**Background**

A security contractor guards solar farms, depots and building sites at night. Wheeled robots bog down on its wet banks and broken ground. It wants a tracked patrol robot that carries a 16-beam lidar, a camera and radio equipment. Its own workshop will build and maintain about 50 a year, and site crews will do repairs from a van.

**Goals**

- Carry 80 kg of extra equipment on top. Loads and sensors change from site to site, so they must be movable without drilling.
- Climb and hold a 30° bank with that load, and mount a 120 mm kerb.
- Travel at 1.2 m/s or more.
- Patrol level ground for an hour on one charge, laden.
- Find its way in darkness. The camera records where the site is lit.
- Let a crew remove the running gear on either side without opening the weatherproof hull.
- Stop the drives at a button while the computer keeps reporting.

**Constraints**

- Size: at most 1,150 mm long, 850 mm wide and 700 mm high, antennas included.
- Mass: at most 135 kg without the load.
- Ground clearance under the hull: at least 100 mm, standing empty.
- Supply and drive: 48 V, with 2,400 W of drive power.
- Hull sealed to IP54; use from −15 to +35 °C in rain, mud and grit.
- The lidar is 103.3 mm across and 71.7 mm high. Its base has one central 1/4-20 thread and two 4 mm dowel holes, 88.9 mm apart.
- Cost: €16,000 a robot without the sensor kit, and no more than €10,000 of tooling for the whole series.

## Design

## What the bank asks of the drives

I size the drives at the brief's limits: 135 kg plus 80 kg, or 215 kg.

- Climbing 30°: 215 × 9.81 × sin 30° = 1,055 N. Rolling resistance, taken as a tenth of the load on the ground, adds 183 N. The need is 1,238 N.
- Holding 30° with the power off: 1,055 N.
- Crossing a ridge: the whole weight can rest on one wheel pair a side. At 2 g that is 2.1 kN on each. The arms, pins and aluminium welds have yet to be worked out for it.

Two 1.2 kW motors use the 2,400 W. Each gives 3.8 N m at 3,000 rpm. A 15:1 gearbox and a 16:20 chain give 3.8 × 15 × 0.9 × 1.25 × 0.97 = 62 N m at the sprocket. The track's cords run at 86 mm radius, so both sides pull 2 × 62 / 0.086 = 1,442 N. Speed is 160 rpm × 9 teeth × 60 mm = 1.44 m/s.

## The main choices

| Question | Chosen | Rejected, and why |
|---|---|---|
| Motor position | Along the hull, with right-angle gearboxes | Across the hull: each side has 167 mm, and motor, brake and encoder alone take 192 mm |
| Rear sprocket | On a sprung arm, down at ground level | Fixed to the hull and clear of the ground: ground contact falls from 745 to 528 mm |
| Middle wheels | Two-wheel bogies on two crossed arms with one damper | Fixed wheels: a stone under one lifts the whole side |
| Structure | Cut, folded, turned and welded | Castings: their patterns and dies would use up the tooling money at 50 a year |

## A driven wheel on a sprung arm

The sprocket's arm is 190 mm long and turns about the drive shaft's own axis. The chain's centre distance therefore stays constant, and the track's pull goes into a tube on the hull, not into the gearbox's bearings. Two eccentrics take up chain wear.

At the 150 N m peak, the 08B chain pulls 150 / 0.0406 = 3.7 kN, about a fifth of its breaking load. The sprocket's 25 mm axle carries all of the 150 N m. Counting only the 21 mm round left under its keyseat, the shear is about 82 MPa. The chain's overhang bends it most at the keyseat under the outer flange: 3.7 kN × 29 mm × 110 / 128 / 909 mm³ = 101 MPa. Together that is √(101² + 3 × 82²) = 174 MPa, against a yield of about 305 MPa for normalised C45. Fatigue at that keyseat, with the track's pull added, is still to be calculated.

At rated torque the outer 6005 bearing on the sprocket's axle sees half of a 2,250 N track pull plus 1.9 kN from the overhung chain. Leaving out the weight on the sprocket, that is 3.0 kN against a rating of 11.2 kN, or roughly 5,000 hours at full speed.

The arm rises 14° and cannot droop, because heels on it bear on a fixed tie. Otherwise the track's pull would draw it down. The price is that the rear cannot follow a hollow.

## A track that must stay on

The track is a stock 150 mm rubber belt with two rows of guide lugs. Four 72 mm road wheels a side run between the rows, and pairs of spoked discs run outside them. The sprocket's gaps are 30 mm wide for lugs of 27 mm.

When the rear arm rises it draws on the track. The front wheels therefore sit on a sliding carrier with a die spring behind it. Fitted at 94 mm from 115 mm free, it holds (115 − 94) × 107 = 2,250 N. In reverse at rated torque the carrier sees 2 × 721 = 1,442 N plus twice the slack run's tension. It stands still only if that tension is under 404 N, so a setting must be specified. At peak torque it gives way by at least (2 × 1,744 − 2,250) / 107 = 11.6 mm, which frees 23 mm of track, so the drivers must cap the torque in reverse. Its 13 mm of travel frees 26 mm of track.

The raised front wheel makes a 54° ramp and has its axis at 218 mm, well above a 120 mm kerb.

Six equal dampers, three a side, keep the spares simple. Each spring has 46 N/mm. The arms turn in dry acetal bushes, which need no greasing in grit.

## Running gear outside a closed hull

Five M8 bolts a side go in from outside. They clamp the hollow pivot pins, posts and lower tie to studs welded on the hull. No nut is inside.

Lid, hatch and control panel sit on 3 mm foam. Their screws pull down on steel nut heads that stand 2 mm high, so the foam is squeezed by a set amount and the load bears on steel. The floor has welded studs and no holes.

| Pieces | Material | Process |
|---|---|---|
| Hull sheets, pads | S355 steel | Laser, fold, weld, powder coat |
| Lid, hatch, panel, electronics tray, battery strap, lidar bracket, chain case | 5052 aluminium | Laser, fold or roll; case welded |
| Side plates and arm plates | 6061-T6 | Laser, seats milled or reamed; some welded |
| Hubs, pivot tubes, spoked discs, sprocket flanges | 6061-T6 | Turned, then milled where needed |
| Shafts, axles, lower ties | C45 steel | Turned |
| Pivot pins | 303 stainless | Turned |
| Arm and swing bushes | Acetal | Turned |
| Sensor frame | 6063-T6 profile | Sawn |
| Road tyres | Natural rubber | Moulded onto their hubs |

Aluminium outside the hull serves the 135 kg limit: the same plates in steel would weigh nearly three times as much. Laser-cut parts need flat outlines and folds of one sheet thickness inside radius. Turned parts are kept to steps and bores. Tracks, chains, dampers, gearmotors and bearings are bought; the dampers' springs are coiled to order.

## Sensors, power and stopping

An H of slotted 40 mm profile lies on the lid. Loads and mast clamp anywhere along it. Its front bar lies 110 mm ahead of the foremost wheel on the ground, so 80 kg there could tip the robot downhill. How far forward and how high the centre of a load may lie when the brakes bite on a 30° descent has to be worked out for each weight, and marked on the frame. Even over the rear bar, 80 kg is too much where the ground grips well. The brakes can pull 1,744 N, and the 198 kg robot presses on the slope with 198 × 9.81 × cos 30° = 1,682 N. It therefore tips if its centre is higher than 1,682 / 1,744 = 0.96 of its distance behind the foremost wheel. With the load's centre 100 mm above the bar, I estimate a height of 330 mm and a distance of 290 mm, which allows only 280 mm. Still to be found is a stop that brakes more gently and yet holds the 1,055 N, or a place for the load that is lower or further back. The lidar tops the mast and leans 7° forward.

A 48 V, 20 Ah pack feeds both drivers through a 100 A fuse, an isolator and a contactor. The stop button has two channels: one drops the contactor and sets both brakes, and the other opens the drivers' safe-torque-off loop. The computer stays on.

Each motor has a 4 N m brake. Without counting friction, the pair holds 2 × 4 × 15 × 1.25 / 0.086 = 1,744 N, or 1.65 times the laden bank.

Both motors stand in the hull, so no cable crosses a suspension joint. Sensor leads enter by a moulded grommet in the lid, and the router's by a gland in the hatch.

## Order of assembly

1. Weld and coat the hull, then set the cover nuts. Fit the charging socket, the tow eyes and the braking resistors, which lie under the motors.
2. Fit the gearmotors, pivot tubes and shafts.
3. Hang the inner plates, crossed arms, top roller and front arm, and bolt the last two from outside.
4. Slide on the sprocket arm, hanging 21° down. Slip the track on with the carrier drawn back, raise the arm, and fit the lower tie and the damper's bolt.
5. Add outer plates and the last bolts, chains and chain cases, then tension the tracks.
6. Fit the other electrics, panel, hatch, lid and sensors.

For service, the running gear comes off in reverse with the covers shut.

## Verdict on each target

| Target | Verdict |
|---|---|
| 80 kg load | Missed: centred over the rear cross bar it is stable standing, but can tip the robot when the brakes bite on a 30° descent; further forward it reduces stability downhill still more. The lid under shocks is to be tested |
| 30° climb and hold | Met on force: 1,442 N against 1,238 N, and 1,744 N against 1,055 N; missed nose down, where braking can tip the laden robot. Grip, and tipping on the climb, to be tested |
| 120 mm kerb | Ramp is high enough; climb to be tested |
| 1.2 m/s | Met, 1.44 m/s |
| One hour, level | To be tested. 211 N × 1.44 m/s at 70% efficiency, plus the 12 V converter's full 120 W, is about 550 W from 960 Wh; turning costs more |
| Darkness | Lidar works unlit; to be tested on site. There is no lamp, so the camera does not |
| Movable loads | Missed in part: they clamp to the slotted frame without drilling, but how far each weight may be moved is not yet worked out |
| Running gear off, hull shut | Met: five bolts and a circlip a side hold it to the hull. They, the chain drive and the side plates' other screws are all undone from outside; the pivot tubes stay on |
| Stop with computer on | Met by the circuit; to be tested |
| Size | Met: 1,042 × 760 × 625 mm, and under 1,080 mm long with arm and tensioner at their ends |
| 135 kg | Rated at 118 kg, which is what the pieces add up to by estimate, so it must be weighed |
| 100 mm clearance | Met, 115 mm empty |
| 48 V, 2,400 W | Met: two 1,200 W motors on a 48 V pack |
| Lidar's base | Met: one screw and two dowels in its bracket |
| IP54 hull | To be tested; router and camera lie outside it and are not covered |
| −15 to +35 °C | To be tested; the large bushes have extra play for cold, but heat in the hull is an open point |
| Cost | Not costed; prices must be added up against €16,000 a robot and €10,000 of tooling before release. Cut and turned parts, stock tracks and equal dampers serve it |

Weak spots that stay open:

- At rated load the pack lasts 20 Ah / 62 A, or 19 minutes. The unvented hull warms by an estimated 25 K in that time. At +35 °C outside that makes 60 °C, so the ratings of battery, motors and electronics must be checked there, and long climbs limited if they fall short.
- A stalled motor takes the hull's side to an estimated 0.65 of yield. Its welds need a fatigue calculation for repeated stalls.

On steep descents the laden track goes slack by an estimated 6 to 9 mm. If it came off, the other side's brake would hold only 872 N of the 1,055 N, so laden turns on a 30° descent must show that it stays on; if it doesn't, the front dampers need stiffer springs and are no longer common spares.

I have yet to draw the load marks, a cure for the tipping, or any stiffer springs, into the model that follows. I hold back its release until the marks and that cure are in, the strength, heat and cost sums left open above are done, and the track has passed those descents.

design.py (build123d, millimetres) builds the pieces and their assembly, and ends with product, the parts list, where each made piece names the folder of its shop programs. Its other words: bodies: what moves as one, the first standing still; joins: how the copies of a body hold; joints: a tree, each at 0 in the pose drawn; stops: copies that meet at the end of a range; loops: pins that close a linkage; couples: gears, screws, belts and cables; followers: pushed along until they touch; rolls: how it runs on the floor; springs: their two ends; cables: drawn only; order: each copy with the way it comes from, and how far; show: about six seconds of the product at work; along: threaded on before the wire is fixed; carries: the load of its use; yearly: how many are made in a year; spec: the ratings, loads, sizes and flows of such a product; drives: what moves each axis; tools: tool points with their payload. Part 1 of 4:

FILE: design.py
"""Tracked patrol robot: two sprung track units on a welded hull, with a lidar and camera mast."""

import math
from collections import defaultdict
from contextlib import contextmanager

from build123d import *


# x runs forward from the middle pivot and z up from the ground. Across a track unit, w runs outward from the track's centre line.
RIGHT, LEFT = -1, 1
PITCH = {3: 0.5, 4: 0.7, 5: 0.8, 6: 1, 8: 1.25, 10: 1.5, 12: 1.75}  # ISO 261
TAP_DRILL = {3: 2.5, 4: 3.3, 5: 4.2, 6: 5, 8: 6.8, 10: 8.5, 12: 10.2}
CLEAR = {3: 3.4, 4: 4.5, 5: 5.5, 6: 6.6, 8: 9, 10: 11, 12: 13}
SUNK = 2.24  # head of an ISO 10642 screw, in diameters
EDGE, PRESS_LEAD = 0.5, 2  # lead-in chamfer, and the taper before a press fit
PLAY = 0.2  # end play
RUN = 0.05  # running clearance
BUSH_RUN = 0.1  # in an arm's bush, once that is pressed in
TIGHT = 0.06  # press fit
WELD_GAP = 0.2
WASHER = 1.6  # ISO 7089, M6 and M8


def polar(centre, radius, angle):
    return centre[0] + radius * math.cos(math.radians(angle)), centre[1] + radius * math.sin(math.radians(angle))


def bearing_of(a, b):
    return math.degrees(math.atan2(b[1] - a[1], b[0] - a[0]))


def relative(point, origin):
    return point[0] - origin[0], point[1] - origin[1]


def circle_of(count, diameter, first=0):
    return [polar((0, 0), diameter / 2, first + k * 360 / count) for k in range(count)]


# Track: 150 x 60 x 38, with two rows of guide lugs
TRACK_Y, TRACK_WIDTH, TRACK_PITCHES = 260, 150, 38
BELT, TREAD, CORD = 13, 11, 6  # carcass, tread height, cords below the running face
RUNNING_Z = BELT + TREAD
LUG_W, LUG_BASE, LUG_END, LUG_HIGH, LUG_TIP, FIRST_LUG = (23, 42), 27, 20, 20, 5.5, 25  # the flanks stand at 27 degrees, and are bevelled at the outer end
TREAD_BAR, TREAD_BLOCK, TREAD_BLOCK_W = (18, 9), (30, 32), (-47, 0, 47)

# Wheels and axes
CAGE_D, LOWER_D, IDLER_D, ROLLER_D, ROAD_D = 160, 130, 145, 100, 72
SWING_LENGTH, SWING_ANGLE = 190, 210  # with the eccentrics right back, it leaves 0.7 of slack in the 48 links of the chain
CAGE = (-387, RUNNING_Z + CAGE_D / 2)
SWING = polar(CAGE, -SWING_LENGTH, SWING_ANGLE)
MIDDLE, FRONT = (0, 150), (227, 154)
LOWER, IDLER, ROLLER = (358, RUNNING_Z + LOWER_D / 2), (443, 218), (-33, 301)
BOGIE = (-117.5, -63)  # from the middle pivot, for the rear arm
ROAD = (52.5, RUNNING_Z + ROAD_D / 2 - MIDDLE[1] - BOGIE[1])  # from the bogie's pivot

# Hull
HULL_Y, HULL_WALL, SHEET = 170, 3, 2
HULL_W, INSIDE_Y = HULL_Y - TRACK_Y, HULL_Y - HULL_WALL
TAIL, TAIL_SLOPE, TAIL_LENGTH = (-347, 314), 28, 148
DECK, DECK_SLOPE, DECK_LENGTH = polar(TAIL, TAIL_LENGTH, TAIL_SLOPE), 2.5, 279
BROW, LID_SLOPE, LID_LENGTH = polar(DECK, DECK_LENGTH, DECK_SLOPE), -13.5, 469
NOSE = polar(BROW, LID_LENGTH, LID_SLOPE)
BELLY_Z = 115
CHIN, KEEL_FRONT, KEEL_REAR = (NOSE[0], 245), (395, BELLY_Z), (-272, BELLY_Z)
STERN_SLOPE, STERN_LENGTH = 99.5, 151
STERN = polar(TAIL, -STERN_LENGTH, STERN_SLOPE)
FLOOR_Z = BELLY_Z + SHEET
BAY, BAY_DEPTH = (25, 263), 40  # along the deck
BAY_MIDDLE = sum(BAY) / 2
HATCH, HATCH_OPENING = (228, 322), (186, 280)
HATCH_SCREWS = [(u, y) for u in (-104, 0, 104) for y in (-151, -36, 36, 151) if u or abs(y) > 100]
DRAIN_D, DRAINS = 8, [(u, 4.3 - BAY_DEPTH) for u in (BAY[0] + 10, BAY[1] - 10)]  # in each corner of the bay
HATCH_GLAND, GLAND_HIGH, GLAND_THREAD = (-72, -96), 18, 8
GASKET, SQUEEZED = 3, 2
SEAT, SEAT_OPENING = 2, (30, 447, 294)
BLIND_NUT_HOLE, BONDED_SEAL = 6.4, 1  # for M5
RIVET_NUT_D, RIVET_NUT, RIVET_NUT_HEAD, RIVET_NUT_BULGE, RIVET_NUT_THREAD = 7, 16, 10, (9.5, 1.5), (4, 14)  # M5, as set; depths from under its head
DOUBLER, DOUBLER_R, PAD_R = 3, 72, 30
SEAT_W = HULL_W + DOUBLER
SEAT_ENDS = polar((0, 0), SHEET, DECK_SLOPE - LID_SLOPE)[1], LID_LENGTH - polar((0, 0), SHEET, LID_SLOPE)[0]  # it butts on the deck and on the bow
LID, LID_START, LID_VISOR, LID_RIM = 3, 8, 32, 15
LID_Y, LID_TOP = HULL_Y + 0.5 + LID, SQUEEZED + LID
BARS, BAR_LENGTH, BAR_SCREWS = (65, 411), 250, (-90, 90)  # the cross bars, along the lid
LID_ROWS = (19, BARS[0], sum(BARS) / 2, BARS[1], 457)
LID_SCREWS = [(u, y) for u in LID_ROWS for y in (-157, -52, 52, 157) if abs(y) > 100 or u in (LID_ROWS[0], LID_ROWS[-1])]
LID_FIXINGS = [(u, y) for u in (155, 300) for y in (-52, 52)]  # spare ones, closed by screws
LID_GROMMET = (112, 100)
GROMMET_HOLE, GROMMET_WAYS = 25, circle_of(4, 13, 45)
GROMMET_CABLES = {"Hatch gland": {0: 4, 2: 5, 3: 5}, "Lid grommet": {0: 6, 1: 4.5, 2: 5, 3: 3}}  # the diameter of each way that is open
PANEL, PANEL_OPENING, PANEL_SCREWS = (140, 320), (100, 276), [(u, y) for u in (-61, 61) for y in (-150, -50, 50, 150)]  # from the middle of the tail's slope
# Panel parts: along the slope, y, and the hole's thread
TAIL_PANEL = {"stop": (48, -105, 22), "key": (80, -55, 19), "start": (36, -60, 16), "aerial": (75, 110, 12), "gauge": (108, 20, 22)}
STERN_PANEL = {"isolator": (32, -40, 40), "charge": (24, 125, 19), "right eye": (75, -120, 8), "left eye": (75, 120, 8)}
PANEL_PLAY = 0.4

# Side frame
PLATE_W, SIDE_PLATE = 46, 4
PLATE_OUT = PLATE_W + SIDE_PLATE
PLATE_OUTLINE = [(-219, 126, 2), (-143, 119), (-33, 113, 2), (-18, 88, 2), (16, 88, 2), (31, 111, 2), (193, 108, 2), (228, 71, 2), (262, 71), (336, 160), (337, 206), (347, 246, 2), (20, 309), (-90, 290), (-200, 242), (-203, 146)]
PLATE_NOTCHES = [((-35, 315), 76), (SWING, 59), ((375, 62), 121)]
CHEVRONS, CHEVRON_Z, CHEVRON_HIGH, CHEVRON_POINT = [(17, 5), (33, 6.5), (51, 8)], 229.5, 31, 5
FISHBONES, FISHBONE_SLOT, FISHBONE_LEAN, FISHBONE_SPREAD = [((231, 220), 16, 17), ((258, 217.5), 14, 14), ((280, 215), 12, 10), ((298, 213.5), 10, 10)], 3, -5, 112  # centre, rib, spine
SIGHT_HOLES = [((-45, 182), 12), ((114, 190), 15)]
INNER_WINDOWS = [[(-112, 172), (-14, 174), (22, 238), (-35, 220), (-112, 228)], [(36, 170), (196, 172), (126, 240), (76, 244)], [(170, 260), (324, 230), (318, 192), (272, 160), (246, 186)]]
UPPER_TIE, LOWER_TIE, TIE_D = (-135, 197), (-145, 159), 20
BUFFER_D, BUFFER_LENGTH = 30, 44
POSTS, POST_D, POST_NECK, POST_END = [(70, 268), (135, 262)], 30, 24, 21
MOUNTS = [LOWER_TIE, MIDDLE, FRONT, *POSTS]
STUD_D, STUD_REACH, STUD_THREAD = 22, 9, 22
PIN_D, PIN_COLLAR_D, SPIGOT_D, SPIGOT, PIN_SEAT = 22, 26, 14, 3.5, 3
CAP_D, CAP = 36, 8
FRONT_SPIGOT_D, FRONT_HEAD, FRONT_SCREWS, FRONT_SLOTS = 18, 42, [(0, 15), (0, -15)], [(15.5, 0), (-15.5, 0)]
BUSH_D, BUSH_FLANGE_D, BUSH_FLANGE = 25, 30, 3
ACETAL_TIGHT, ACETAL_RUN = 0.1, 0.3  # pressed in, and at -20 C, it still turns

# Dampers: 165 between eyes, 38 of stroke
DAMPER, DAMPER_IN, DAMPER_OUT, BUMP_GIVE = 159, 27, 6, 5  # as it stands, in to its bump rubber, out, and what the rubber gives
EYE_D, EYE_BORE, EYE_WIDTH = 20, 12, 18
SEAT_D, ROD_SEAT, BODY_SEAT = 39, (17, 21), (31, 36)  # spring seats, from their eyes
SPRING_WIRE, SPRING_D, SPRING_COILS, SPRING_FREE = 6, 39, 8, 109  # 46 N/mm, ends closed and ground
SPRING_FITTED = DAMPER - ROD_SEAT[1] - BODY_SEAT[1]
ARM_PLATE, FORK_W = 6, EYE_WIDTH / 2 + PLAY
FORK_OUT = FORK_W + ARM_PLATE
REAR_EYE, FRONT_ANCHOR = (-146, 270), (180, 269.5)
REAR_ANCHOR, FRONT_EYE = polar(REAR_EYE, DAMPER, -7.5), polar(FRONT_ANCHOR, DAMPER, -18)
EAR = 12
EYE_HOLE = 8.2

# Crossed arms and bogies
CROSS_LEVER, CROSS_HALF, CROSS_HUB, CROSS_WEB = (-DAMPER / 2, 43), 18, 22, 68
CROSS_SLOT = (64, 94, 10)  # from, to, width
STOP_R, STOP_SPIGOT_D = 46, 12
CROSS_RANGE, STOP_D, CROSS_TAIL = (-7.5, 12), 14, 14
OUTER_ARM_W = PLATE_W - 2 * PLAY - BUSH_FLANGE - ARM_PLATE
INNER_ARM_W = OUTER_ARM_W - PLAY - BUSH_FLANGE - ARM_PLATE
BOGIE_SCREWS, BOGIE_W, BOGIE_BOSS, BOGIE_END = [(0, 7), (0, -7)], 19.5, 18, 10
BOGIE_WINDOW, BOGIE_ARCH = [(12, -24.5, 2.5), (47, -27, 2.5), (20, -12, 3)], (170, 172.5)  # the arch's radius, and its centre below the axles
BOGIE_RANGE, PEG_R, PEG_D, PEG_SEAT = (-20, 10), 23, 10, 4.3  # its outer wheel goes down and up
PEG_ANGLE = bearing_of(BOGIE, (0, 0))
ROAD_WIDTH, ROAD_HUB_D, ROAD_HOLES, TYRE_ROUND, ROAD_SPIGOT_D = 36, 50, (10, 39, 6), 7, 10
SHIM = 2

# Ball bearings: bore, outside, width, and the inner ring's outside
BEARINGS = {6001: (12, 28, 8, 17.1), 6002: (15, 32, 9, 20.4), 6005: (25, 47, 12, 32)}
SEAT_FIT = 0.02  # N7
SEATS = {number: sizes[1] - SEAT_FIT for number, sizes in BEARINGS.items()}

# Spoked wheels
HOUSING_D, HOUSING_W, COLLAR_D = 40, 50, 46
DISC_W, DISC, DISC_STEP, DISC_LEDGE, DISC_CORNER, SPOKES = HOUSING_W + SHIM, 16, 5, 3, 2.2, 5
WINDOW = [(19, -6), (44, -25), (65, -17.5), (69, 0), (65, 17.5), (44, 25), (19, 6)]  # on the idler; the others are to scale
FORK_WINDOW = [(53, 0), (66.5, -17), (66.5, 17)]

# Front arm and tensioner
FRONT_HUB_D, FRONT_HUB_W, FRONT_RING = 34, 36, 23
FRONT_LEVER_Z = (184, 209)
FRONT_LEVER_CHIN, FRONT_LEVER_THROAT, FRONT_LEVER_BACK = 10, 9, 20  # its radii
BLOCK, BLOCK_ROUND = (88, 60), 6
ARM_BLOCK_X, ARM_BLOCK_Z = (265, 290), 156
SLIDER_X, SLIDER_Z = (328, 395), 170
ROD_D, ROD_W, ROD_END, ROD_RUN, ROD_BORE = 20, 28, 410, 0.15, (13, 112)
SLIDE_BUSH_D, SLIDE_BUSH, SLIDE_BUSH_TIGHT = 22, 20, 0.1
TENSION_Z, TENSION_ROD, TENSION_SLEEVE_D, TENSION_SEAT, TENSION_WASHER = 168, 200, 16, 433, 2
RECOIL_D, RECOIL_BORE, RECOIL_FREE, RECOIL_RATE, RECOIL_POCKET = 32, 16, 115, 107, (33, 56)  # ISO 10243 die spring, heavy load
RECOIL_FITTED = SLIDER_X[0] + RECOIL_POCKET[1] - ARM_BLOCK_X[1]
RECOIL_STOP = (315, 151)  # the corner of the arm plates' noses
TENSION_RANGE = (RECOIL_STOP[0] - SLIDER_X[0], ROD_END - SLIDER_X[1])

# Swing arm and drive
SHAFT_D, SLEEVE_D, SLEEVE = 25, 30, 9
KEY_WIDTH, KEY_HIGH, KEY_DEEP, KEYWAY_TO, CAGE_KEY, LONG_KEY = 8, 7, 4, 15.8, 40, 63  # DIN 6885
CHEEK_W, CHEEK, CHEEK_R, CHEEK_BORE = 55, 15, 56, 68
CHEEK_OUT = CHEEK_W + CHEEK
CHEEK_POCKET, CHEEK_FLOOR = [(52, 48), (52, 23), (82, 23), (82, -23), (52, -23), (52, -48)], 3  # one end of an H
BEARING_W, INNER_BEARING_W = CHEEK_OUT - BEARINGS[6005][2], -65
THROW, THROW_TURN = 5, 100  # the eccentrics move the cage's axle out by 6, which takes up 2% of wear in the chain
ECCENTRIC_D, ECCENTRIC_BORE, ECCENTRIC_FLANGE, ECCENTRIC_BOLT_R, ECCENTRIC_THREAD, NOTCH = 98, 41, 3, 41.5, 9, (8, 5)
ECCENTRIC = polar(SWING, SWING_LENGTH + THROW, SWING_ANGLE)
HUB_D, HUB_FLANGE_D, HUB_FLANGE, HUB_BORE, HUB_SCREWS = 66, 98, 10, 57, circle_of(6, 86, 30)
TUBE_D, TUBE_BORE, TUBE_FLANGE_D, TUBE_FLANGE, TUBE_END = 55, 40, 104, 9, 78
TUBE_GASKET, TUBE_SQUEEZED, TUBE_SCREWS = 1, 0.9, circle_of(4, 85, 45)
SWING_BUSH_D, SWING_BUSH, SWING_BUSH_FLANGE = 61, 20, 2
THRUST_W = CHEEK_OUT + SWING_BUSH_FLANGE + PLAY
CLIP_D, CLIP, CLIP_GROOVE, SEAL = 52, 2, 2.15, 7  # DIN 471 55 x 2
SHAFT_CLIP_D, SHAFT_CLIP, SHAFT_GROOVE = 23.9, 1.2, 1.3  # DIN 471 25 x 1.2
SWING_BUMP, LET_DOWN = 14, 21  # it hangs so far down while it is fitted
HEEL_W, HEEL_R, HEEL_CRADLE = 30, 14, 4
CAGE_TEETH, CAGE_CIRCLE, CAGE_W, CAGE_RIM, CAGE_HUB_D, CAGE_HUB = 9, 142, 43, (156, 10), 44, 45
CAGE_WEB, CAGE_THREAD, CAGE_WINDOW_D, CAGE_WINDOW_CIRCLE, CAGE_COVER_D = 5, 10, 22, 84, 155
CAGE_WEB_W = CAGE_W + CAGE_WEB
TOOTH_GAP, TOOTH_ROOT_D, TOOTH_ROUND, TOOTH_PLAY = 30, 116, 2, 2  # a lug has 2 degrees of play to either side
CHAIN_PITCH, CHAIN_LINKS, CHAIN_ROLLER, SMALL_TEETH, LARGE_TEETH = 12.7, 48, 8.5, 16, 20  # ISO 606 08B
PINION_W, PINION, PINION_HUB_D, TOOTH_WIDTH = CHEEK_OUT + SLEEVE, 28, 46, 7.2
CHAIN_W = PINION_W + PINION / 2
SHAFT_END = PINION_W + PINION - 0.5
END_WASHER_D, END_WASHER = 31, 6
CASE_LENGTH, CASE_R, CASE_W, CASE_POST, CASE_GASKET = 212, CHEEK_R, CHEEK_OUT + SQUEEZED, 45, 6
CASE_SCREWS = [(u, v) for u in (73, 135) for v in (-15.5, 15.5)]
GEARBOX_HALF, GEARBOX_PILOT, GEARBOX_NOSE, GEARBOX_OFFSET, GEARBOX_FACE, GEARBOX_RATIO = 43.5, 70, 3, 50, 80, 15  # size 050, hollow shaft
GEARBOX_Y = INSIDE_Y - GEARBOX_HALF
GEARBOX_W = (GEARBOX_Y - GEARBOX_HALF - GEARBOX_NOSE - TRACK_Y, GEARBOX_Y + GEARBOX_HALF + GEARBOX_NOSE - TRACK_Y)
MOTOR, MOTOR_LENGTH, MOTOR_FLANGE, MOTOR_PILOT, MOTOR_SHAFT, MOTOR_SCREWS = 80, 135, 10, 70, 19, circle_of(4, 90, 45)  # 80 mm servo flange
BRAKE, ENCODER = (76, 35), (56, 22)

# Electrics
BATTERY, BATTERY_X, BATTERY_RIM, BATTERY_LEDGE, PAD, PAD_SQUEEZED = (260, 190, 150), 250, 18, 22, 5, 3.5
BATTERY_Z = FLOOR_Z + SHEET
STRAP_X, STRAP_LENGTH, STRAP_Y, FOOT, STUD_HOLE = 235, 220, 102, 24, 7  # the hole clears a weld stud's foot
STRAP_WINDOW, TRAY_WINDOW = (160, 110), (84, 45)
STRAP_Z = BATTERY_Z + BATTERY[2] + PAD_SQUEEZED + SHEET
STRAP_STUDS = [(STRAP_X + u, s * (STRAP_Y + 14)) for u in (-85, 85) for s in (RIGHT, LEFT)]
DRIVER, DRIVER_AT, DRIVER_EARS = (124, 72, 38), [(-60, -44), (-60, 44)], [(-72, 0), (72, 0)]
RESISTOR, RESISTOR_AT, RESISTOR_EARS = (140, 40, 20), [(-66, -118), (-66, 118)], [(-78, 0), (78, 0)]
FLOOR_UNITS = {"Motor driver": (DRIVER_AT, DRIVER_EARS), "Brake resistor": (RESISTOR_AT, RESISTOR_EARS)}
TRAY_X, TRAY_Z, TRAY_WIDTH, TRAY = (-236, 85), 202, 132, 3
TRAY_STUDS = [(x, y) for x in (TRAY_X[0] - 15, TRAY_X[1] + 15) for y in (-45, 45)]
EAR_PLATE = 3
CONVERTER, CONVERTER_AT, CONVERTER_EARS = (62, 74, 32), (-194, 0), [(0, -44), (0, 44)]
CONTACTOR, CONTACTOR_AT, CONTACTOR_EARS = (42, 42, 56), (-126, -32), [(-28, 0), (28, 0)]
FUSE, FUSE_AT, FUSE_EARS = (52, 26, 24), (-118, 38), [(-33, 0), (33, 0)]
RECEIVER, RECEIVER_AT = (24, 46, 14), (-77, -32)
BOARD, BOARD_AT, BOARD_LIFT, BOARD_HOLES = (100, 110, 1.6), (-9, 0), 10, [(x, y) for x in (-45, 45) for y in (-50, 50)]
BOARD_PLUGS = {"supply": (-42, 30), "stop": (-42, 12), "coil": (-42, -6), "start": (-42, -24), "right brake": (-22, -47), "right bus": (-2, -47), "receiver": (20, -47),
               "left brake": (-22, 47), "left bus": (-2, 47), "computer": (20, 47)}
COMPUTER, COMPUTER_AT, COMPUTER_EARS = (120, 140, 42), (190, 0), [(u, y) for u in (-40, 40) for y in (-79, 79)]
INTERFACE, INTERFACE_AT, INTERFACE_EARS = (56, 80, 26), (305, 0), [(0, -49), (0, 49)]
SOCKET_HIGH = 6
SOCKETS = {  # on each unit: the face, and for each socket its place across that face and its cable's diameter
    "Battery": ("rear", {"plus": (38, 120, 8), "right minus": (-38, 120, 5), "left minus": (66, 120, 5), "return": (12, 120, 2.5), "charge": (-12, 120, 5)}),
    "Fuse holder": ("top", {"in": (16, 0, 8), "out": (-16, 0, 8), "small out": (0, 7, 2.5)}),
    "Contactor": ("top", {"in": (-10, -7, 8), "right": (10, -9, 5), "left": (10, 1, 5), "coil": (4, 13, 4)}),
    "Converter": ("top", {"plus": (-22, -22, 2.5), "minus": (-22, 0, 2.5), "gauge": (-8, 27, 3), "router": (22, -27, 4), "computer": (22, -9, 4), "interface": (0, 9, 4), "board": (22, 27, 3.5)}),
    "Motor driver": ("top", {"encoder": (-46, -30, 5), "plus": (-24, -30, 5), "motor": (0, -30, 9), "minus": (24, -30, 5), "bus": (46, -30, 3.5),
                             "resistor": (35, -12, 4), "safe in": (-56, -30, 3), "safe out": (-56, -12, 3)}),
    "Brake resistor": ("top", {"leads": (35, 0, 4)}),
    "Receiver": ("top", {"aerial": (0, -14, 2), "bus": (0, 14, 3)}),
    "Computer": ("rear", {name: (17 * k - 59.5, 16, 5) for k, name in enumerate(("router", "interface", "service", "supply", "bus", "camera", "camera supply", "inertial"))}),
    "Lidar interface": ("top", {"data": (0, -25, 5), "supply": (0, -5, 4), "lidar": (-12, 25, 6)}),
}
MOTOR_SOCKET, LIDAR_OUTLET, IMU_OUTLET, IMU_BOOT = 25, (-65, 62, 9), (20, 22), 34

# Sensor frame: 40-series profile with 8 mm slots
PROFILE, SLOT, LIP, SLOT_DEEP = 40, 8.2, 4.3, 12.3
LONG_BAR = BARS[1] - BARS[0] - PROFILE
CORNER, CORNER_WIDTH, CORNER_WALL, CORNER_HOLE = 39, 35, 5, 20
MAST_BOLT_AT, MAST_LEAN, MAST_LENGTH, MAST_HOLES = 229, 7, 189, (13, 30)
BRACKET, BRACKET_WIDTH, BRACKET_TOP, BRACKET_LEG, BRACKET_REACH, BRACKET_SCREWS = 3, 72, 196, 56, 52, (152, 180)
DOWEL_HOLE = 3.98  # for 4 m6
LIDAR_D, LIDAR_BANDS, LIDAR_DOWELS = 103.3, (18.8, 56.9, 71.7), (-44.45, 44.45)  # VLP-16 base: 1/4-20 and two dowels
CAMERA_PLATE, CAMERA_PLATE_AT, CAMERA_PLATE_SCREWS = (94, 58, 5), (1, 128), (110, 146)
CAMERA, CAMERA_AT, CAMERA_SCREWS = (88, 44, 44), (8, 121), [(u, v) for u in (-35, 33) for v in (-12, 12)]
IMU, IMU_AT, IMU_EARS = (36, 24, 29), -12, [(0, -17), (0, 17)]
ROUTER, ROUTER_AT, ROUTER_FEET, ROUTER_LIFT, ROUTER_PORTS_Y = (128, 244, 38), 30, [(u, y) for u in (-42, 42) for y in (-85, 85)], 10, (-46, -32)
AERIAL_LENGTH, AERIAL_JOINT, AERIAL_SLANT, SEAM = 205, 32, 8, 0.6
FRONT_AERIALS, FRONT_AERIAL_AT = [(-62, 70), (8, 80), (84, 86)], (74, 28)  # y and elevation; pivot on the router
SIDE_AERIALS = [(RIGHT, (32, 42), 173), (LEFT, (8, 12), 156)]
SERVICE_PLUG, PLUG_TAIL = (178, -95, 452), 22
FERRITE, FERRITE_AT, FERRITE_SLOPE = (16, 20), (87, -118, 425), 42


# ---------------------------------------------------------------- outlines

def tangent(a, b):
    """The outward normal's angle, and both ends, of the line that runs anticlockwise from circle a to circle b (x, y, radius)."""
    normal = bearing_of(a, b) - math.degrees(math.acos((a[2] - b[2]) / math.dist(a[:2], b[:2])))
    return normal, polar(a, a[2], normal), polar(b, b[2], normal)


def wrapped(circles):
    """The face inside a band that is laid anticlockwise round circles; a negative radius is a hollow, and 0 a corner."""
    runs = [tangent(a, b) for a, b in zip(circles, circles[1:] + circles[:1])]
    edges = []
    for circle, before, after in zip(circles, runs[-1:] + runs, runs):
        if circle[2]:
            sweep = (after[0] - before[0]) % 360 - 360 * (circle[2] < 0)
            edges.append(Edge.make_three_point_arc(before[2], polar(circle, circle[2], before[0] + sweep / 2), after[1]))
        edges.append(Edge.make_line(after[1], after[2]))
    return Face(Wire(edges))


def turns(corners):
    """At each corner of a closed outline: the heading into it, and how far it turns left."""
    ways = [bearing_of(a, b) for a, b in zip(corners, corners[1:] + corners[:1])]
    return [(a, (b - a + 180) % 360 - 180) for a, b in zip(ways[-1:] + ways, ways)]


def mitred(corner, heading, turn, by):
    return polar(corner, by / math.cos(math.radians(turn / 2)), heading + turn / 2 + 90)


def inset(corners, by):
    return [mitred(c, *t, by) for c, t in zip(corners, turns(corners))]


def rounded(corners):
    """The face inside corners (x, y) or (x, y, radius)."""
    if sum(turn for _, turn in turns(corners)) < 0:
        corners = corners[::-1]
    radii = [math.copysign(c[2], t[1]) if len(c) > 2 else 0 for c, t in zip(corners, turns(corners))]
    return wrapped([(*mitred(c, *t, r), r) for c, t, r in zip(corners, turns(corners), radii)])


def folded(line, thick):
    """The section of a sheet that lies to the left of line, bent at an inside radius of one thickness."""
    bends = [(turns(line)[0][0] + turns(line)[0][1], 0), *turns(line)[1:-1], (turns(line)[-1][0], 0)]
    near = [(*p, thick * (1 + (turn > 0))) if turn else p for p, (_, turn) in zip(line, bends)]
    far = [(*mitred(p, way, turn, thick), thick * (1 + (turn < 0))) if turn else mitred(p, way, 0, thick) for p, (way, turn) in zip(line, bends)]
    return rounded(near + far[::-1])


def stepped(steps, out=1):
    """The (radius, z) line of diameters given as start, (d, to), (d, to) ...; out is -1 for a bore. Corners that stand proud get a lead-in."""
    start, rows = steps[0], steps[1:]
    line, ends = [], [start] + [row[1] for row in rows]
    for k, (d, to) in enumerate(rows):
        rises = [out * (d - rows[j][0]) / 2 if 0 <= j < len(rows) else 9 for j in (k - 1, k + 1)]
        first, last = [(EDGE, EDGE) if rise > 1.2 and to - ends[k] > 1.9 else (rise, PRESS_LEAD) if 0 < rise < 0.2 else (0, 0) for rise in rises]
        line += [(d / 2 - out * first[0], ends[k]), (d / 2, ends[k] + first[1]), (d / 2, to - last[1]), (d / 2 - out * last[0], to)]
    return line[:1] + [point for before, point in zip(line, line[1:]) if math.dist(before, point) > 1e-6]


def half_section(outside, inside=None):
    bore = stepped(inside, -1)[::-1] if inside else [(0, outside[-1][1]), (0, outside[0])]
    return Plane.XZ * rounded(stepped(outside) + bore)


def both_ends(*rows):
    """Steps that are the same on both sides of z = 0, given from the middle outward."""
    return [-rows[-1][1], *[(d, -to) for (d, _), (_, to) in zip(rows[:0:-1], rows[-2::-1])], *rows]


def slope(point, angle):
    """A frame on the hull's outline: x along it, z out of it."""
    return Pos(point[0], 0, point[1]) * Rot(0, -angle, 0)


def drill_depth(d, thread):
    return thread + 3 * PITCH[d]


def tapped(d, thread):
    """A blind tapped hole at the current locations."""
    Hole(d / 2, thread)
    Hole(TAP_DRILL[d] / 2, drill_depth(d, thread))


def countersunk(d):
    CounterSinkHole(CLEAR[d] / 2, SUNK * d / 2, counter_sink_angle=90)


def end_face(z, way):
    return Pos(0, 0, z) * Rot(0, 0 if way > 0 else 180, 0)


def drill_ends(outside, ends=(None, None), sockets=(None, None)):
    """Blind tapped holes (d, thread) and flat-bottomed sockets (d, depth) in the bottom and top ends of a turned piece."""
    for z, way, hole, socket in zip((outside[0], outside[-1][1]), (-1, 1), ends, sockets):
        with Locations(end_face(z, way)):
            if hole:
                tapped(*hole)
            if socket:
                CounterSinkHole(socket[0] / 2, socket[0] / 2 + EDGE, socket[1], 90)


def keyseat(start, length):
    with Locations(Pos(SHAFT_D / 2 - KEY_DEEP, 0, start + length / 2) * Rot(0, 90, 0)) as place:
        seat = wrapped([(s * (length - KEY_WIDTH) / 2, 0, KEY_WIDTH / 2) for s in (-1, 1)])
    extrude(place.locations[0] * seat, KEY_HIGH, mode=Mode.SUBTRACT)


def keyway():
    with Locations((KEYWAY_TO / 2, 0, 0)):
        Box(KEYWAY_TO, KEY_WIDTH, 400, mode=Mode.SUBTRACT)


BASE = (Align.CENTER, Align.CENTER, Align.MIN)
HUNG = (Align.CENTER, Align.CENTER, Align.MAX)
TAIL_FRAME, DECK_FRAME, LID_FRAME, STERN_FRAME = slope(TAIL, TAIL_SLOPE), slope(DECK, DECK_SLOPE), slope(BROW, LID_SLOPE), slope(STERN, STERN_SLOPE)
BAY_FRAME, PANEL_SEAT, PANEL_FRAME = DECK_FRAME * Pos(BAY_MIDDLE, 0, -BAY_DEPTH), TAIL_FRAME * Pos(TAIL_LENGTH / 2, 0, 0), TAIL_FRAME * Pos(0, 0, SQUEEZED + SHEET)


# ---------------------------------------------------------------- hull

def pivot_holes():
    """The gearbox's spigot enters the bore from inside, and the pivot tube's from outside. A plug holds the doubler in line while it is welded."""
    with Locations(SWING):
        Circle((GEARBOX_PILOT + WELD_GAP) / 2, mode=Mode.SUBTRACT)
        with Locations(*TUBE_SCREWS):
            Circle(CLEAR[8] / 2, mode=Mode.SUBTRACT)


def make_hull_side():
    with BuildPart() as part:
        with BuildSketch():
            add(rounded([TAIL, (*STERN, 2 * SHEET), (*KEEL_REAR, 2 * SHEET), (*KEEL_FRONT, 2 * SHEET), (*CHIN, 2 * SHEET), NOSE, BROW, (*DECK, 2 * SHEET)]))
            pivot_holes()
            with Locations(*MOUNTS):
                Circle((SPIGOT_D + WELD_GAP) / 2, mode=Mode.SUBTRACT)
            with Locations(*[polar(polar(DECK, u, DECK_SLOPE), up, DECK_SLOPE + 90) for u, up in DRAINS]):
                Circle(DRAIN_D / 2, mode=Mode.SUBTRACT)
        extrude(amount=HULL_WALL)
    return part.part


def make_pivot_doubler():
    with BuildPart() as part:
        with BuildSketch():
            add(wrapped([(*SWING, DOUBLER_R), (*LOWER_TIE, PAD_R)]))
            pivot_holes()
            with Locations(LOWER_TIE):
                Circle((SPIGOT_D + WELD_GAP) / 2, mode=Mode.SUBTRACT)
        extrude(amount=DOUBLER)
    return part.part


def pad(hole):
    with BuildPart() as part:
        Cylinder(PAD_R, DOUBLER, align=BASE)
        Hole(hole / 2)
    return part.part


def make_stud_pad():
    return pad(SPIGOT_D + WELD_GAP)


def make_eye_pad():
    return pad(8 + PANEL_PLAY)


FLOOR_STUDS = STRAP_STUDS + TRAY_STUDS + [(x + u, y + v) for spots, ears in FLOOR_UNITS.values() for x, y in spots for u, v in ears]


def panel_holes(frame, panel):
    for u, y, d in panel.values():
        with Locations(frame * Pos(u, y)):
            Cylinder((d + PANEL_PLAY) / 2, 3 * SHEET, mode=Mode.SUBTRACT)


def make_hull_belly():
    top = polar(TAIL, -SHEET * math.sin(math.radians(STERN_SLOPE - TAIL_SLOPE)), STERN_SLOPE)  # it butts on the tail deck
    with BuildPart() as part:
        extrude(Plane.XZ * folded([top, STERN, KEEL_REAR, KEEL_FRONT, CHIN, NOSE], SHEET), INSIDE_Y, both=True)
        panel_holes(STERN_FRAME, STERN_PANEL)
    return part.part


def make_tail_deck():
    rim = [polar(DECK, u, DECK_SLOPE) for u in BAY]
    floor = [polar(p, -BAY_DEPTH, DECK_SLOPE + 90) for p in rim]
    with BuildPart() as part:
        extrude(Plane.XZ * folded([BROW, rim[1], floor[1], floor[0], rim[0], DECK, TAIL], SHEET), INSIDE_Y, both=True)
        for frame, opening, screws in ((BAY_FRAME, HATCH_OPENING, HATCH_SCREWS), (PANEL_SEAT, PANEL_OPENING, PANEL_SCREWS)):
            with BuildSketch(Plane(frame)):
                RectangleRounded(*opening, 10)
                with Locations(*screws):
                    Circle((RIVET_NUT_D + PLAY) / 2)
            extrude(amount=-SHEET, mode=Mode.SUBTRACT)
    return part.part


def lid_opening():
    with Locations((sum(SEAT_OPENING[:2]) / 2, 0)):
        RectangleRounded(SEAT_OPENING[1] - SEAT_OPENING[0], SEAT_OPENING[2], 10, mode=Mode.SUBTRACT)


def make_lid_seat():
    with BuildPart() as part:
        with BuildSketch():
            with Locations((sum(SEAT_ENDS) / 2, 0)):
                Rectangle(SEAT_ENDS[1] - SEAT_ENDS[0], 2 * INSIDE_Y)
            lid_opening()
            with Locations(*LID_SCREWS):
                Circle((RIVET_NUT_D + PLAY) / 2, mode=Mode.SUBTRACT)
        extrude(amount=SEAT)
    return part.part


def make_lid_gasket():
    with BuildPart() as part:
        with BuildSketch():
            with Locations(((LID_START + LID_LENGTH) / 2, 0)):
                RectangleRounded(LID_LENGTH - LID_START, 2 * INSIDE_Y, 3)
            lid_opening()
            with Locations(*LID_SCREWS):
                Circle((RIVET_NUT_HEAD + PANEL_PLAY) / 2, mode=Mode.SUBTRACT)
        extrude(amount=GASKET)
    return part.part


def make_lid():
    flat = LID_Y - 2 * LID
    with BuildPart() as part:
        section = folded([(LID_Y, -LID_RIM), (LID_Y, 0), (-LID_Y, 0), (-LID_Y, -LID_RIM)], LID)
        extrude(Plane.YZ.offset(LID_START) * section, LID_LENGTH - LID_START, dir=(1, 0, 0))
        with BuildSketch():
            with BuildLine():
                visor = ThreePointArc((LID_LENGTH, LID - flat), (LID_LENGTH + LID_VISOR, 0), (LID_LENGTH, flat - LID))
                Line(visor @ 1, visor @ 0)
            make_face()
        extrude(amount=-LID)
        for points, d in ((LID_SCREWS, CLEAR[5]), (LID_FIXINGS, BLIND_NUT_HOLE), ([(s, y) for s in BARS for y in BAR_SCREWS], 8 + PANEL_PLAY), ([LID_GROMMET], GROMMET_HOLE)):
            with Locations(*points):
                Hole(d / 2, LID)
    return part.part


def make_hatch():
    with BuildPart() as part:
        with BuildSketch():
            RectangleRounded(*HATCH, 6)
            with Locations(*HATCH_SCREWS):
                Circle(CLEAR[5] / 2, mode=Mode.SUBTRACT)
            with Locations(*[(ROUTER_AT + u, y) for u, y in ROUTER_FEET]):
                Circle((4 + PANEL_PLAY) / 2, mode=Mode.SUBTRACT)
            with Locations(HATCH_GLAND):
                Circle((GROMMET_HOLE + PANEL_PLAY) / 2, mode=Mode.SUBTRACT)
        extrude(amount=SHEET)
    return part.part


def cover_gasket(cover, opening, screws):
    with BuildPart() as part:
        with BuildSketch():
            RectangleRounded(*cover, 6)
            RectangleRounded(*opening, 10, mode=Mode.SUBTRACT)
            with Locations(*screws):
                Circle((RIVET_NUT_HEAD + PANEL_PLAY) / 2, mode=Mode.SUBTRACT)
        extrude(amount=GASKET)
    return part.part


def make_hatch_gasket():
    return cover_gasket(HATCH, HATCH_OPENING, HATCH_SCREWS)


def make_panel_gasket():
    return cover_gasket(PANEL, PANEL_OPENING, PANEL_SCREWS)


def make_control_panel():
    with BuildPart() as part:
        with BuildSketch():
            RectangleRounded(*PANEL, 6)
            with Locations(*PANEL_SCREWS):
                Circle(CLEAR[5] / 2, mode=Mode.SUBTRACT)
        extrude(amount=SHEET)
        panel_holes(Pos(-TAIL_LENGTH / 2, 0, SHEET), TAIL_PANEL)
    return part.part


def make_battery_tray():
    x, y = BATTERY[0] / 2 + 2 * SHEET, BATTERY[1] / 2 + 2 * SHEET
    with BuildPart() as part:
        extrude(Plane.XZ * folded([(-x, BATTERY_RIM), (-x, 0), (x, 0), (x, BATTERY_RIM)], SHEET), y - 2 * SHEET - 3, both=True)
        extrude(Plane.YZ * folded([(-y, BATTERY_RIM), (-y, 0), (y, 0), (y, BATTERY_RIM)], SHEET), x - 2 * SHEET - 3, both=True)
        with BuildSketch():
            RectangleRounded(BATTERY[0] - 2 * BATTERY_LEDGE, BATTERY[1] - 2 * BATTERY_LEDGE, 10)
        extrude(amount=SHEET, mode=Mode.SUBTRACT)
    return part.part


STRAP_PEGS = [(at[0] + u, at[1] + y) for at, ears in ((COMPUTER_AT, COMPUTER_EARS), (INTERFACE_AT, INTERFACE_EARS)) for u, y in ears]


def hat(a, b, top, thick):
    foot = FLOOR_Z + thick
    return folded([(b + FOOT, foot), (b, foot), (b, top), (a, top), (a, foot), (a - FOOT, foot)], thick)


def make_battery_strap():
    with BuildPart() as part:
        extrude(Plane.YZ.offset(STRAP_X) * hat(-STRAP_Y, STRAP_Y, STRAP_Z, SHEET), STRAP_LENGTH / 2, both=True)
        with BuildSketch(Plane.XZ):
            with Locations((STRAP_X, (FLOOR_Z + STRAP_Z) / 2)):
                RectangleRounded(*STRAP_WINDOW, 15)
        extrude(amount=STRAP_Y + 1, both=True, mode=Mode.SUBTRACT)
        with Locations(*STRAP_STUDS):
            Hole(STUD_HOLE / 2)
        with Locations(*STRAP_PEGS):
            Hole(5 / 2)
    return part.part


def make_battery_pad():
    with BuildPart() as part:
        with BuildSketch():
            RectangleRounded(STRAP_LENGTH - 20, BATTERY[1] - 20, 5)
        extrude(amount=PAD)
    return part.part


TRAY_UNITS = {"Converter": (CONVERTER_AT, CONVERTER_EARS), "Contactor": (CONTACTOR_AT, CONTACTOR_EARS), "Fuse holder": (FUSE_AT, FUSE_EARS)}
TRAY_PEGS = [(at[0] + u, at[1] + y) for at, ears in TRAY_UNITS.values() for u, y in ears]
STANDOFF_D, STANDOFFS = 4.2, [(BOARD_AT[0] + u, BOARD_AT[1] + y) for u, y in BOARD_HOLES]


def make_electronics_tray():
    with BuildPart() as part:
        extrude(Plane.XZ * hat(*TRAY_X, TRAY_Z, TRAY), TRAY_WIDTH / 2, both=True)
        with BuildSketch(Plane.YZ):
            with Locations((0, (FLOOR_Z + TRAY_Z) / 2)):
                RectangleRounded(*TRAY_WINDOW, 10)
        extrude(amount=1 - TRAY_X[0], both=True, mode=Mode.SUBTRACT)
        with Locations(*TRAY_STUDS):
            Hole(STUD_HOLE / 2)
        for d, points in ((4, TRAY_PEGS), (STANDOFF_D, STANDOFFS)):
            with Locations(*points):
                Hole(d / 2)
    return part.part


def make_control_board():
    with BuildPart() as part:
        with BuildSketch():
            Rectangle(*BOARD[:2])
            with Locations(*BOARD_HOLES):
                Circle(3.2 / 2, mode=Mode.SUBTRACT)
        extrude(amount=BOARD[2])
    return part.part


# ---------------------------------------------------------------- side frame

STOP = polar(MIDDLE, STOP_R, 180)


def side_plate_sketch():
    with BuildSketch() as sketch:
        add(rounded(PLATE_OUTLINE))
        for centre, radius in PLATE_NOTCHES:
            with Locations(centre):
                Circle(radius, mode=Mode.SUBTRACT)
        with Locations(MIDDLE):
            Circle((SPIGOT_D + PLAY) / 2, mode=Mode.SUBTRACT)
        with Locations(STOP):
            Circle((STOP_SPIGOT_D + PLAY) / 2, mode=Mode.SUBTRACT)
        with Locations(UPPER_TIE):
            Circle(CLEAR[8] / 2, mode=Mode.SUBTRACT)
    return sketch.sketch


def make_outer_plate():
    outline = side_plate_sketch()
    with BuildPart() as part:
        with BuildSketch():
            add(outline)
            for x, wide in CHEVRONS:
                back = [(x, CHEVRON_Z + CHEVRON_HIGH / 2), (x + CHEVRON_POINT, CHEVRON_Z), (x, CHEVRON_Z - CHEVRON_HIGH / 2)]
                add(rounded(back + [(u + wide, z) for u, z in back[::-1]]), mode=Mode.SUBTRACT)
            for centre, rib, spine in FISHBONES:
                for angle, length in ((0, spine), (FISHBONE_SPREAD, rib), (-FISHBONE_SPREAD, rib)):
                    with Locations(polar(centre, length / 2, FISHBONE_LEAN + angle)):
                        Rectangle(length, FISHBONE_SLOT, rotation=FISHBONE_LEAN + angle, mode=Mode.SUBTRACT)
            for centre, d in [*SIGHT_HOLES, (LOWER_TIE, CLEAR[8]), (FRONT, FRONT_SPIGOT_D + PLAY)]:
                with Locations(centre):
                    Circle(d / 2, mode=Mode.SUBTRACT)
            with Locations(FRONT):
                with Locations(*FRONT_SCREWS):
                    Circle(CLEAR[5] / 2, mode=Mode.SUBTRACT)
                with Locations(*FRONT_SLOTS):
                    SlotOverall(10, 4.5, rotation=90, mode=Mode.SUBTRACT)
        extrude(amount=SIDE_PLATE)
    return part.part


def make_inner_plate():
    outline = side_plate_sketch()
    with BuildPart() as part:
        with BuildSketch():
            add(outline)
            add([rounded([(x, z, 8) for x, z in window]) for window in INNER_WINDOWS], mode=Mode.SUBTRACT)
            add(wrapped([(*point, CHEEK_R + 2) for point in (SWING, polar(SWING, SWING_LENGTH, SWING_ANGLE + LET_DOWN))]), mode=Mode.SUBTRACT)  # the swing arm passes here
            with Locations(LOWER_TIE, FRONT, *POSTS):
                Circle((SPIGOT_D + PLAY) / 2, mode=Mode.SUBTRACT)
        extrude(amount=SIDE_PLATE)
    return part.part


def turned(outside, inside=None, **holes):
    """A lathe piece along z: its steps outside, its bore, and the holes in its ends."""
    with BuildPart() as part:
        revolve(half_section(outside, inside), Axis.Z)
        drill_ends(outside, **holes)
    return part.part


# Five bolts of class 10.9, driven from outside to 20 kN each, clamp the hollow pins, posts and lower tie to the inner plate and to studs that are welded on the hull.
SPIGOT_OUT, STUD_TIP = PLATE_W + SPIGOT, STUD_REACH - PLATE_W
STUD_SOCKET, HEAD_SOCKET = (SPIGOT_D + PLAY, STUD_REACH + 1), (14.5, SPIGOT + 4)  # the second takes an ISO 4762 M8 head
FRAME_STUD = dict(outside=[HULL_W - HULL_WALL, (SPIGOT_D, SEAT_W), (STUD_D, -PLATE_OUT), (SPIGOT_D, STUD_TIP)], ends=(None, (8, STUD_TIP + PLATE_OUT + STUD_THREAD)), sockets=(None, (CLEAR[8], STUD_TIP + PLATE_OUT)))
UPPER_TIE_ROD = dict(outside=both_ends((TIE_D, PLATE_W)), ends=((8, 20), (8, 20)))
LOWER_TIE_ROD = dict(outside=both_ends((TIE_D, PLATE_W)), inside=both_ends((CLEAR[8], PLATE_W)), sockets=(STUD_SOCKET, None))
STOP_PIN = dict(outside=both_ends((STOP_D, PLATE_W - PLAY), (STOP_SPIGOT_D, SPIGOT_OUT)))
MIDDLE_PIN = dict(outside=[*both_ends((PIN_COLLAR_D, INNER_ARM_W - PLAY), (PIN_D - BUSH_RUN, PLATE_W)), (SPIGOT_D, SPIGOT_OUT)], inside=[-PLATE_W, (CLEAR[8], SPIGOT_OUT)], sockets=(STUD_SOCKET, None))
FRONT_THRUST_W = FRONT_HUB_W + BUSH_FLANGE + PLAY
FRONT_PIN = dict(outside=[-PLATE_W, (PIN_D - BUSH_RUN, FRONT_THRUST_W), (FRONT_HEAD, PLATE_W), (FRONT_SPIGOT_D, SPIGOT_OUT)], inside=[-PLATE_W, (CLEAR[8], SPIGOT_OUT)], sockets=(STUD_SOCKET, HEAD_SOCKET))
FRONT_SPACER = dict(outside=[-PLATE_W, (32, -FRONT_THRUST_W)], inside=[-PLATE_W, (PIN_D, -FRONT_THRUST_W)])
SPINE_POST = dict(outside=[-PLATE_W, (POST_D, -FORK_OUT), (POST_NECK, POST_END)], inside=[-PLATE_W, (CLEAR[8], POST_END)], sockets=(STUD_SOCKET, None))
PIVOT_CAP = dict(outside=[0, (CAP_D, CAP)], inside=[0, (CLEAR[8], CAP)])


def make_frame_stud():
    return turned(**FRAME_STUD)


def make_upper_tie():
    return turned(**UPPER_TIE_ROD)


def make_lower_tie():
    return turned(**LOWER_TIE_ROD)


def make_stop_pin():
    return turned(**STOP_PIN)


def make_middle_pin():
    return turned(**MIDDLE_PIN)


def make_front_pin():
    """A spigot round the head of its bolt locates the outer plate."""
    pin = turned(**FRONT_PIN)
    with BuildPart() as part:
        add(pin)
        with Locations(*[(x, y, PLATE_W) for x, y in FRONT_SCREWS]):
            Hole(5 / 2)
    return part.part


def make_front_spacer():
    return turned(**FRONT_SPACER)


def make_spine_post():
    return turned(**SPINE_POST)


def make_pivot_cap():
    with BuildPart() as part:
        revolve(half_section(**PIVOT_CAP), Axis.Z)
        with Locations((0, 0, CAP)):
            countersunk(8)
    return part.part


def make_buffer():
    with BuildPart() as part:
        Cylinder(BUFFER_D / 2, BUFFER_LENGTH)
        Hole(TIE_D / 2)
    return part.part


def arm_plate(outline, *holes):
    """A plate of a suspension arm, with (centres, diameter) holes."""
    with BuildPart() as part:
        extrude(outline, ARM_PLATE, dir=(0, 0, 1))
        for centres, d in holes:
            with Locations(*centres):
                Hole(d / 2)
    return part.part


def make_spine_plate():
    ring = HOUSING_D / 2 + 7
    outline = wrapped([(*ROLLER, ring), (REAR_ANCHOR[0] - EAR - 7, ROLLER[1] - ring - 4, -6), (*REAR_ANCHOR, EAR), (*POSTS[1], 23), (*FRONT_ANCHOR, EAR + 1), (*polar(POSTS[1], 14, 45), 16), (ROLLER[0] + 58, ROLLER[1] + 28, -30)])
    return arm_plate(outline, ([ROLLER], HOUSING_D + WELD_GAP), (POSTS, POST_NECK + WELD_GAP), ([REAR_ANCHOR, FRONT_ANCHOR], EYE_HOLE))


# ---------------------------------------------------------------- spoked wheels

SEAT_6002_W = HOUSING_W - BEARINGS[6002][2]
AXLE_HOUSING = dict(outside=both_ends((COLLAR_D, FORK_W), (HOUSING_D, HOUSING_W)), inside=both_ends((27, SEAT_6002_W), (SEATS[6002], HOUSING_W)))
WHEEL_AXLE = dict(outside=both_ends((19, SEAT_6002_W), (BEARINGS[6002][0], DISC_W + DISC - 0.5)), ends=((8, 22), (8, 22)))


def make_axle_housing():
    return turned(**AXLE_HOUSING)


def make_wheel_axle():
    return turned(**WHEEL_AXLE)


def disc_blank(d):
    return dict(outside=both_ends((d, DISC / 2)), inside=both_ends((BEARINGS[6002][0], DISC / 2)))


def disc_windows(d):
    """One window's recess, its opening, and the opening in a spoke's fork."""
    size = d / IDLER_D
    recess, fork = ([(x * size, y * size) for x, y in points] for points in (WINDOW, FORK_WINDOW))
    faces = [rounded([(x, y, DISC_CORNER if y else 40 * size) for x, y in points]) for points in (recess, inset(recess, DISC_LEDGE * size))]
    return *faces, Rot(0, 0, 180 / SPOKES) * rounded([(x, y, DISC_CORNER) for x, y in fork])


def spoked_disc(d):
    recess, opening, fork = disc_windows(d)
    with BuildPart() as part:
        revolve(half_section(**disc_blank(d)), Axis.Z)
        with BuildSketch():
            with PolarLocations(0, SPOKES):
                add([opening, fork])
        extrude(amount=DISC, both=True, mode=Mode.SUBTRACT)
        with BuildSketch(Plane.XY.offset(DISC / 2 - DISC_STEP), Plane.XY.offset(-DISC / 2)):
            with PolarLocations(0, SPOKES):
                add(recess)
        extrude(amount=DISC_STEP, mode=Mode.SUBTRACT)
    return part.part


def make_idler_disc():
    return spoked_disc(IDLER_D)


def make_lower_disc():
    return spoked_disc(LOWER_D)


def make_roller_disc():
    return spoked_disc(ROLLER_D)


# ---------------------------------------------------------------- crossed arms and bogies

PEG = polar(BOGIE, PEG_R, PEG_ANGLE)

BOGIE_PIN_SCREWS = [(BOGIE[0] + x, BOGIE[1] + y) for x, y in BOGIE_SCREWS]
ARM_BUSH = dict(outside=[-ARM_PLATE, (BUSH_D + ACETAL_TIGHT, 0), (BUSH_FLANGE_D, BUSH_FLANGE)], inside=[-ARM_PLATE, (PIN_D + ACETAL_TIGHT, BUSH_FLANGE)])
ARM_SEATS = [(PEG, PEG_D, PEG_SEAT), (BOGIE, PIN_D, PIN_SEAT), (CROSS_LEVER, EYE_BORE, PIN_SEAT)]
PIN_ENDS = (-OUTER_ARM_W - PIN_SEAT, INNER_ARM_W + PIN_SEAT)
BOGIE_COLLAR_W = BOGIE_W - BUSH_FLANGE - PLAY
BOGIE_PIN = dict(outside=[PIN_ENDS[0], (PIN_D - BUSH_RUN, -BOGIE_COLLAR_W), (PIN_COLLAR_D, BOGIE_COLLAR_W), (PIN_D - BUSH_RUN, PIN_ENDS[1])])
BOGIE_STOP = dict(outside=[PLAY - OUTER_ARM_W - PEG_SEAT, (PEG_D - RUN, INNER_ARM_W + PEG_SEAT - PLAY)])
BOGIE_PIN_THREAD = 14
SEAT_6001_W = BOGIE_W - SHIM - BEARINGS[6001][2]
ROAD_AXLE = dict(outside=both_ends((15, SEAT_6001_W), (BEARINGS[6001][0], BOGIE_W - PLAY), (ROAD_SPIGOT_D - RUN, BOGIE_W + ARM_PLATE - EDGE)), ends=((6, 13), (6, 13)))
ROAD_HUB = dict(outside=both_ends((ROAD_HUB_D, ROAD_WIDTH / 2)), inside=both_ends((24, SEAT_6001_W), (SEATS[6001], ROAD_WIDTH / 2)))
DAMPER_PIN = dict(outside=[PIN_ENDS[0], (EYE_BORE - RUN, PIN_ENDS[1])], ends=((5, 14), (5, 14)))
LONG_SPACER, SHORT_SPACER = (dict(outside=[FORK_W, (16, w)], inside=[FORK_W, (EYE_BORE, w)]) for w in (OUTER_ARM_W, INNER_ARM_W))
EYE_SLEEVE = dict(outside=both_ends((EYE_BORE - RUN, FORK_W)), inside=both_ends((EYE_HOLE, FORK_W)))


def make_cross_arm():
    """The stop pin runs in the near slot of a rear arm, and in the tail's slot of a front arm."""
    arm = bearing_of((0, 0), BOGIE)
    with BuildPart() as part:
        with BuildSketch():
            add(wrapped([(0, 0, CROSS_HUB), (*CROSS_LEVER, EAR + 1), (*polar((0, 0), CROSS_WEB + 12, 180), -12), (*BOGIE, CROSS_HALF)]))
            with Locations(polar((0, 0), sum(CROSS_SLOT[:2]) / 2, arm)):
                SlotCenterToCenter(CROSS_SLOT[1] - CROSS_SLOT[0], CROSS_SLOT[2], rotation=arm, mode=Mode.SUBTRACT)
            add(wrapped([(0, 0, CROSS_HUB), *[(*polar((0, 0), STOP_R, end), CROSS_TAIL) for end in CROSS_RANGE]]))
            for middle in (0, 180):
                SlotArc(Edge.make_circle(STOP_R, start_angle=middle + CROSS_RANGE[0], end_angle=middle + CROSS_RANGE[1]), STOP_D + 2 * PLAY, mode=Mode.SUBTRACT)
            Circle(BUSH_D / 2, mode=Mode.SUBTRACT)
            with Locations(*BOGIE_PIN_SCREWS, CROSS_LEVER):
                Circle(CLEAR[5] / 2, mode=Mode.SUBTRACT)
        extrude(amount=ARM_PLATE)
        for centre, d, depth in ARM_SEATS:
            with Locations((*centre, ARM_PLATE)):
                Hole(d / 2, depth)
    return part.part


def make_mirrored_cross_arm():
    arm = make_cross_arm()
    with BuildPart() as part:
        mirror(arm, Plane.XY.offset(ARM_PLATE / 2))
    return part.part


def make_bogie_stop():
    return turned(**BOGIE_STOP)


def make_arm_bush():
    return turned(**ARM_BUSH)


def make_bogie_pin():
    with BuildPart() as part:
        revolve(half_section(**BOGIE_PIN), Axis.Z)
        with Locations(end_face(PIN_ENDS[0], -1), end_face(PIN_ENDS[1], 1)):
            with Locations(*BOGIE_SCREWS):
                tapped(5, BOGIE_PIN_THREAD)
    return part.part


ROAD_AXES = [(s * ROAD[0], ROAD[1]) for s in (-1, 1)]


def make_bogie_plate():
    way = Edge.make_circle(PEG_R, start_angle=PEG_ANGLE + BOGIE_RANGE[0], end_angle=PEG_ANGLE + BOGIE_RANGE[1])
    with BuildPart() as part:
        with BuildSketch():
            add(wrapped([(0, 0, BOGIE_BOSS), (*ROAD_AXES[0], BOGIE_END), (0, ROAD[1] - BOGIE_ARCH[1], -BOGIE_ARCH[0]), (*ROAD_AXES[1], BOGIE_END)]))
            SlotArc(way, PEG_D + 10)
            SlotArc(way, PEG_D + 2 * PLAY, mode=Mode.SUBTRACT)
            for s in (-1, 1):
                add(rounded([(s * x, y, r) for x, y, r in BOGIE_WINDOW]), mode=Mode.SUBTRACT)
            Circle(BUSH_D / 2, mode=Mode.SUBTRACT)
            with Locations(*ROAD_AXES):
                Circle(ROAD_SPIGOT_D / 2, mode=Mode.SUBTRACT)
        extrude(amount=ARM_PLATE)
    return part.part


def make_road_axle():
    return turned(**ROAD_AXLE)


def make_road_hub():
    with BuildPart() as part:
        revolve(half_section(**ROAD_HUB), Axis.Z)
        with Locations(*circle_of(*ROAD_HOLES[:2])):
            Hole(ROAD_HOLES[2] / 2)
    return part.part


def make_road_tyre():
    with BuildPart() as part:
        Cylinder(ROAD_D / 2, ROAD_WIDTH)
        fillet(part.edges().filter_by(GeomType.CIRCLE), TYRE_ROUND)
        revolve(half_section(ROAD_HUB["outside"]), Axis.Z, mode=Mode.SUBTRACT)
    return part.part


def make_damper_pin():
    return turned(**DAMPER_PIN)


def make_long_spacer():
    return turned(**LONG_SPACER)


def make_short_spacer():
    return turned(**SHORT_SPACER)


def make_eye_sleeve():
    return turned(**EYE_SLEEVE)


def make_damper_spring():
    with BuildPart() as part:
        Cylinder(SPRING_D / 2, SPRING_FITTED, align=BASE)
        Hole(SPRING_D / 2 - SPRING_WIRE)
    return part.part


# ---------------------------------------------------------------- front arm and tensioner

# The recoil spring holds the carrier forward with 2,250 N against the tension nut, which a ratchet ring spanner reaches under the idler with all plates on.
# When the swing arm rises and draws on the track, the carrier gives way by up to 13. That frees 26 of track, and full bump needs 23.
FRONT_HUB = dict(outside=both_ends((FRONT_HUB_D + 6, FORK_W), (FRONT_HUB_D, FRONT_HUB_W)), inside=both_ends((BUSH_D, FRONT_HUB_W)))
GUIDE_ROD = dict(outside=[ARM_BLOCK_X[0], (ROD_D + TIGHT, ARM_BLOCK_X[1]), (ROD_D - ROD_RUN, ROD_END)], ends=(None, (8, 22)), sockets=(ROD_BORE, None))
TENSION_SLEEVE = dict(outside=[SLIDER_X[1], (TENSION_SLEEVE_D, TENSION_SEAT)], inside=[SLIDER_X[1], (CLEAR[10], TENSION_SEAT)])
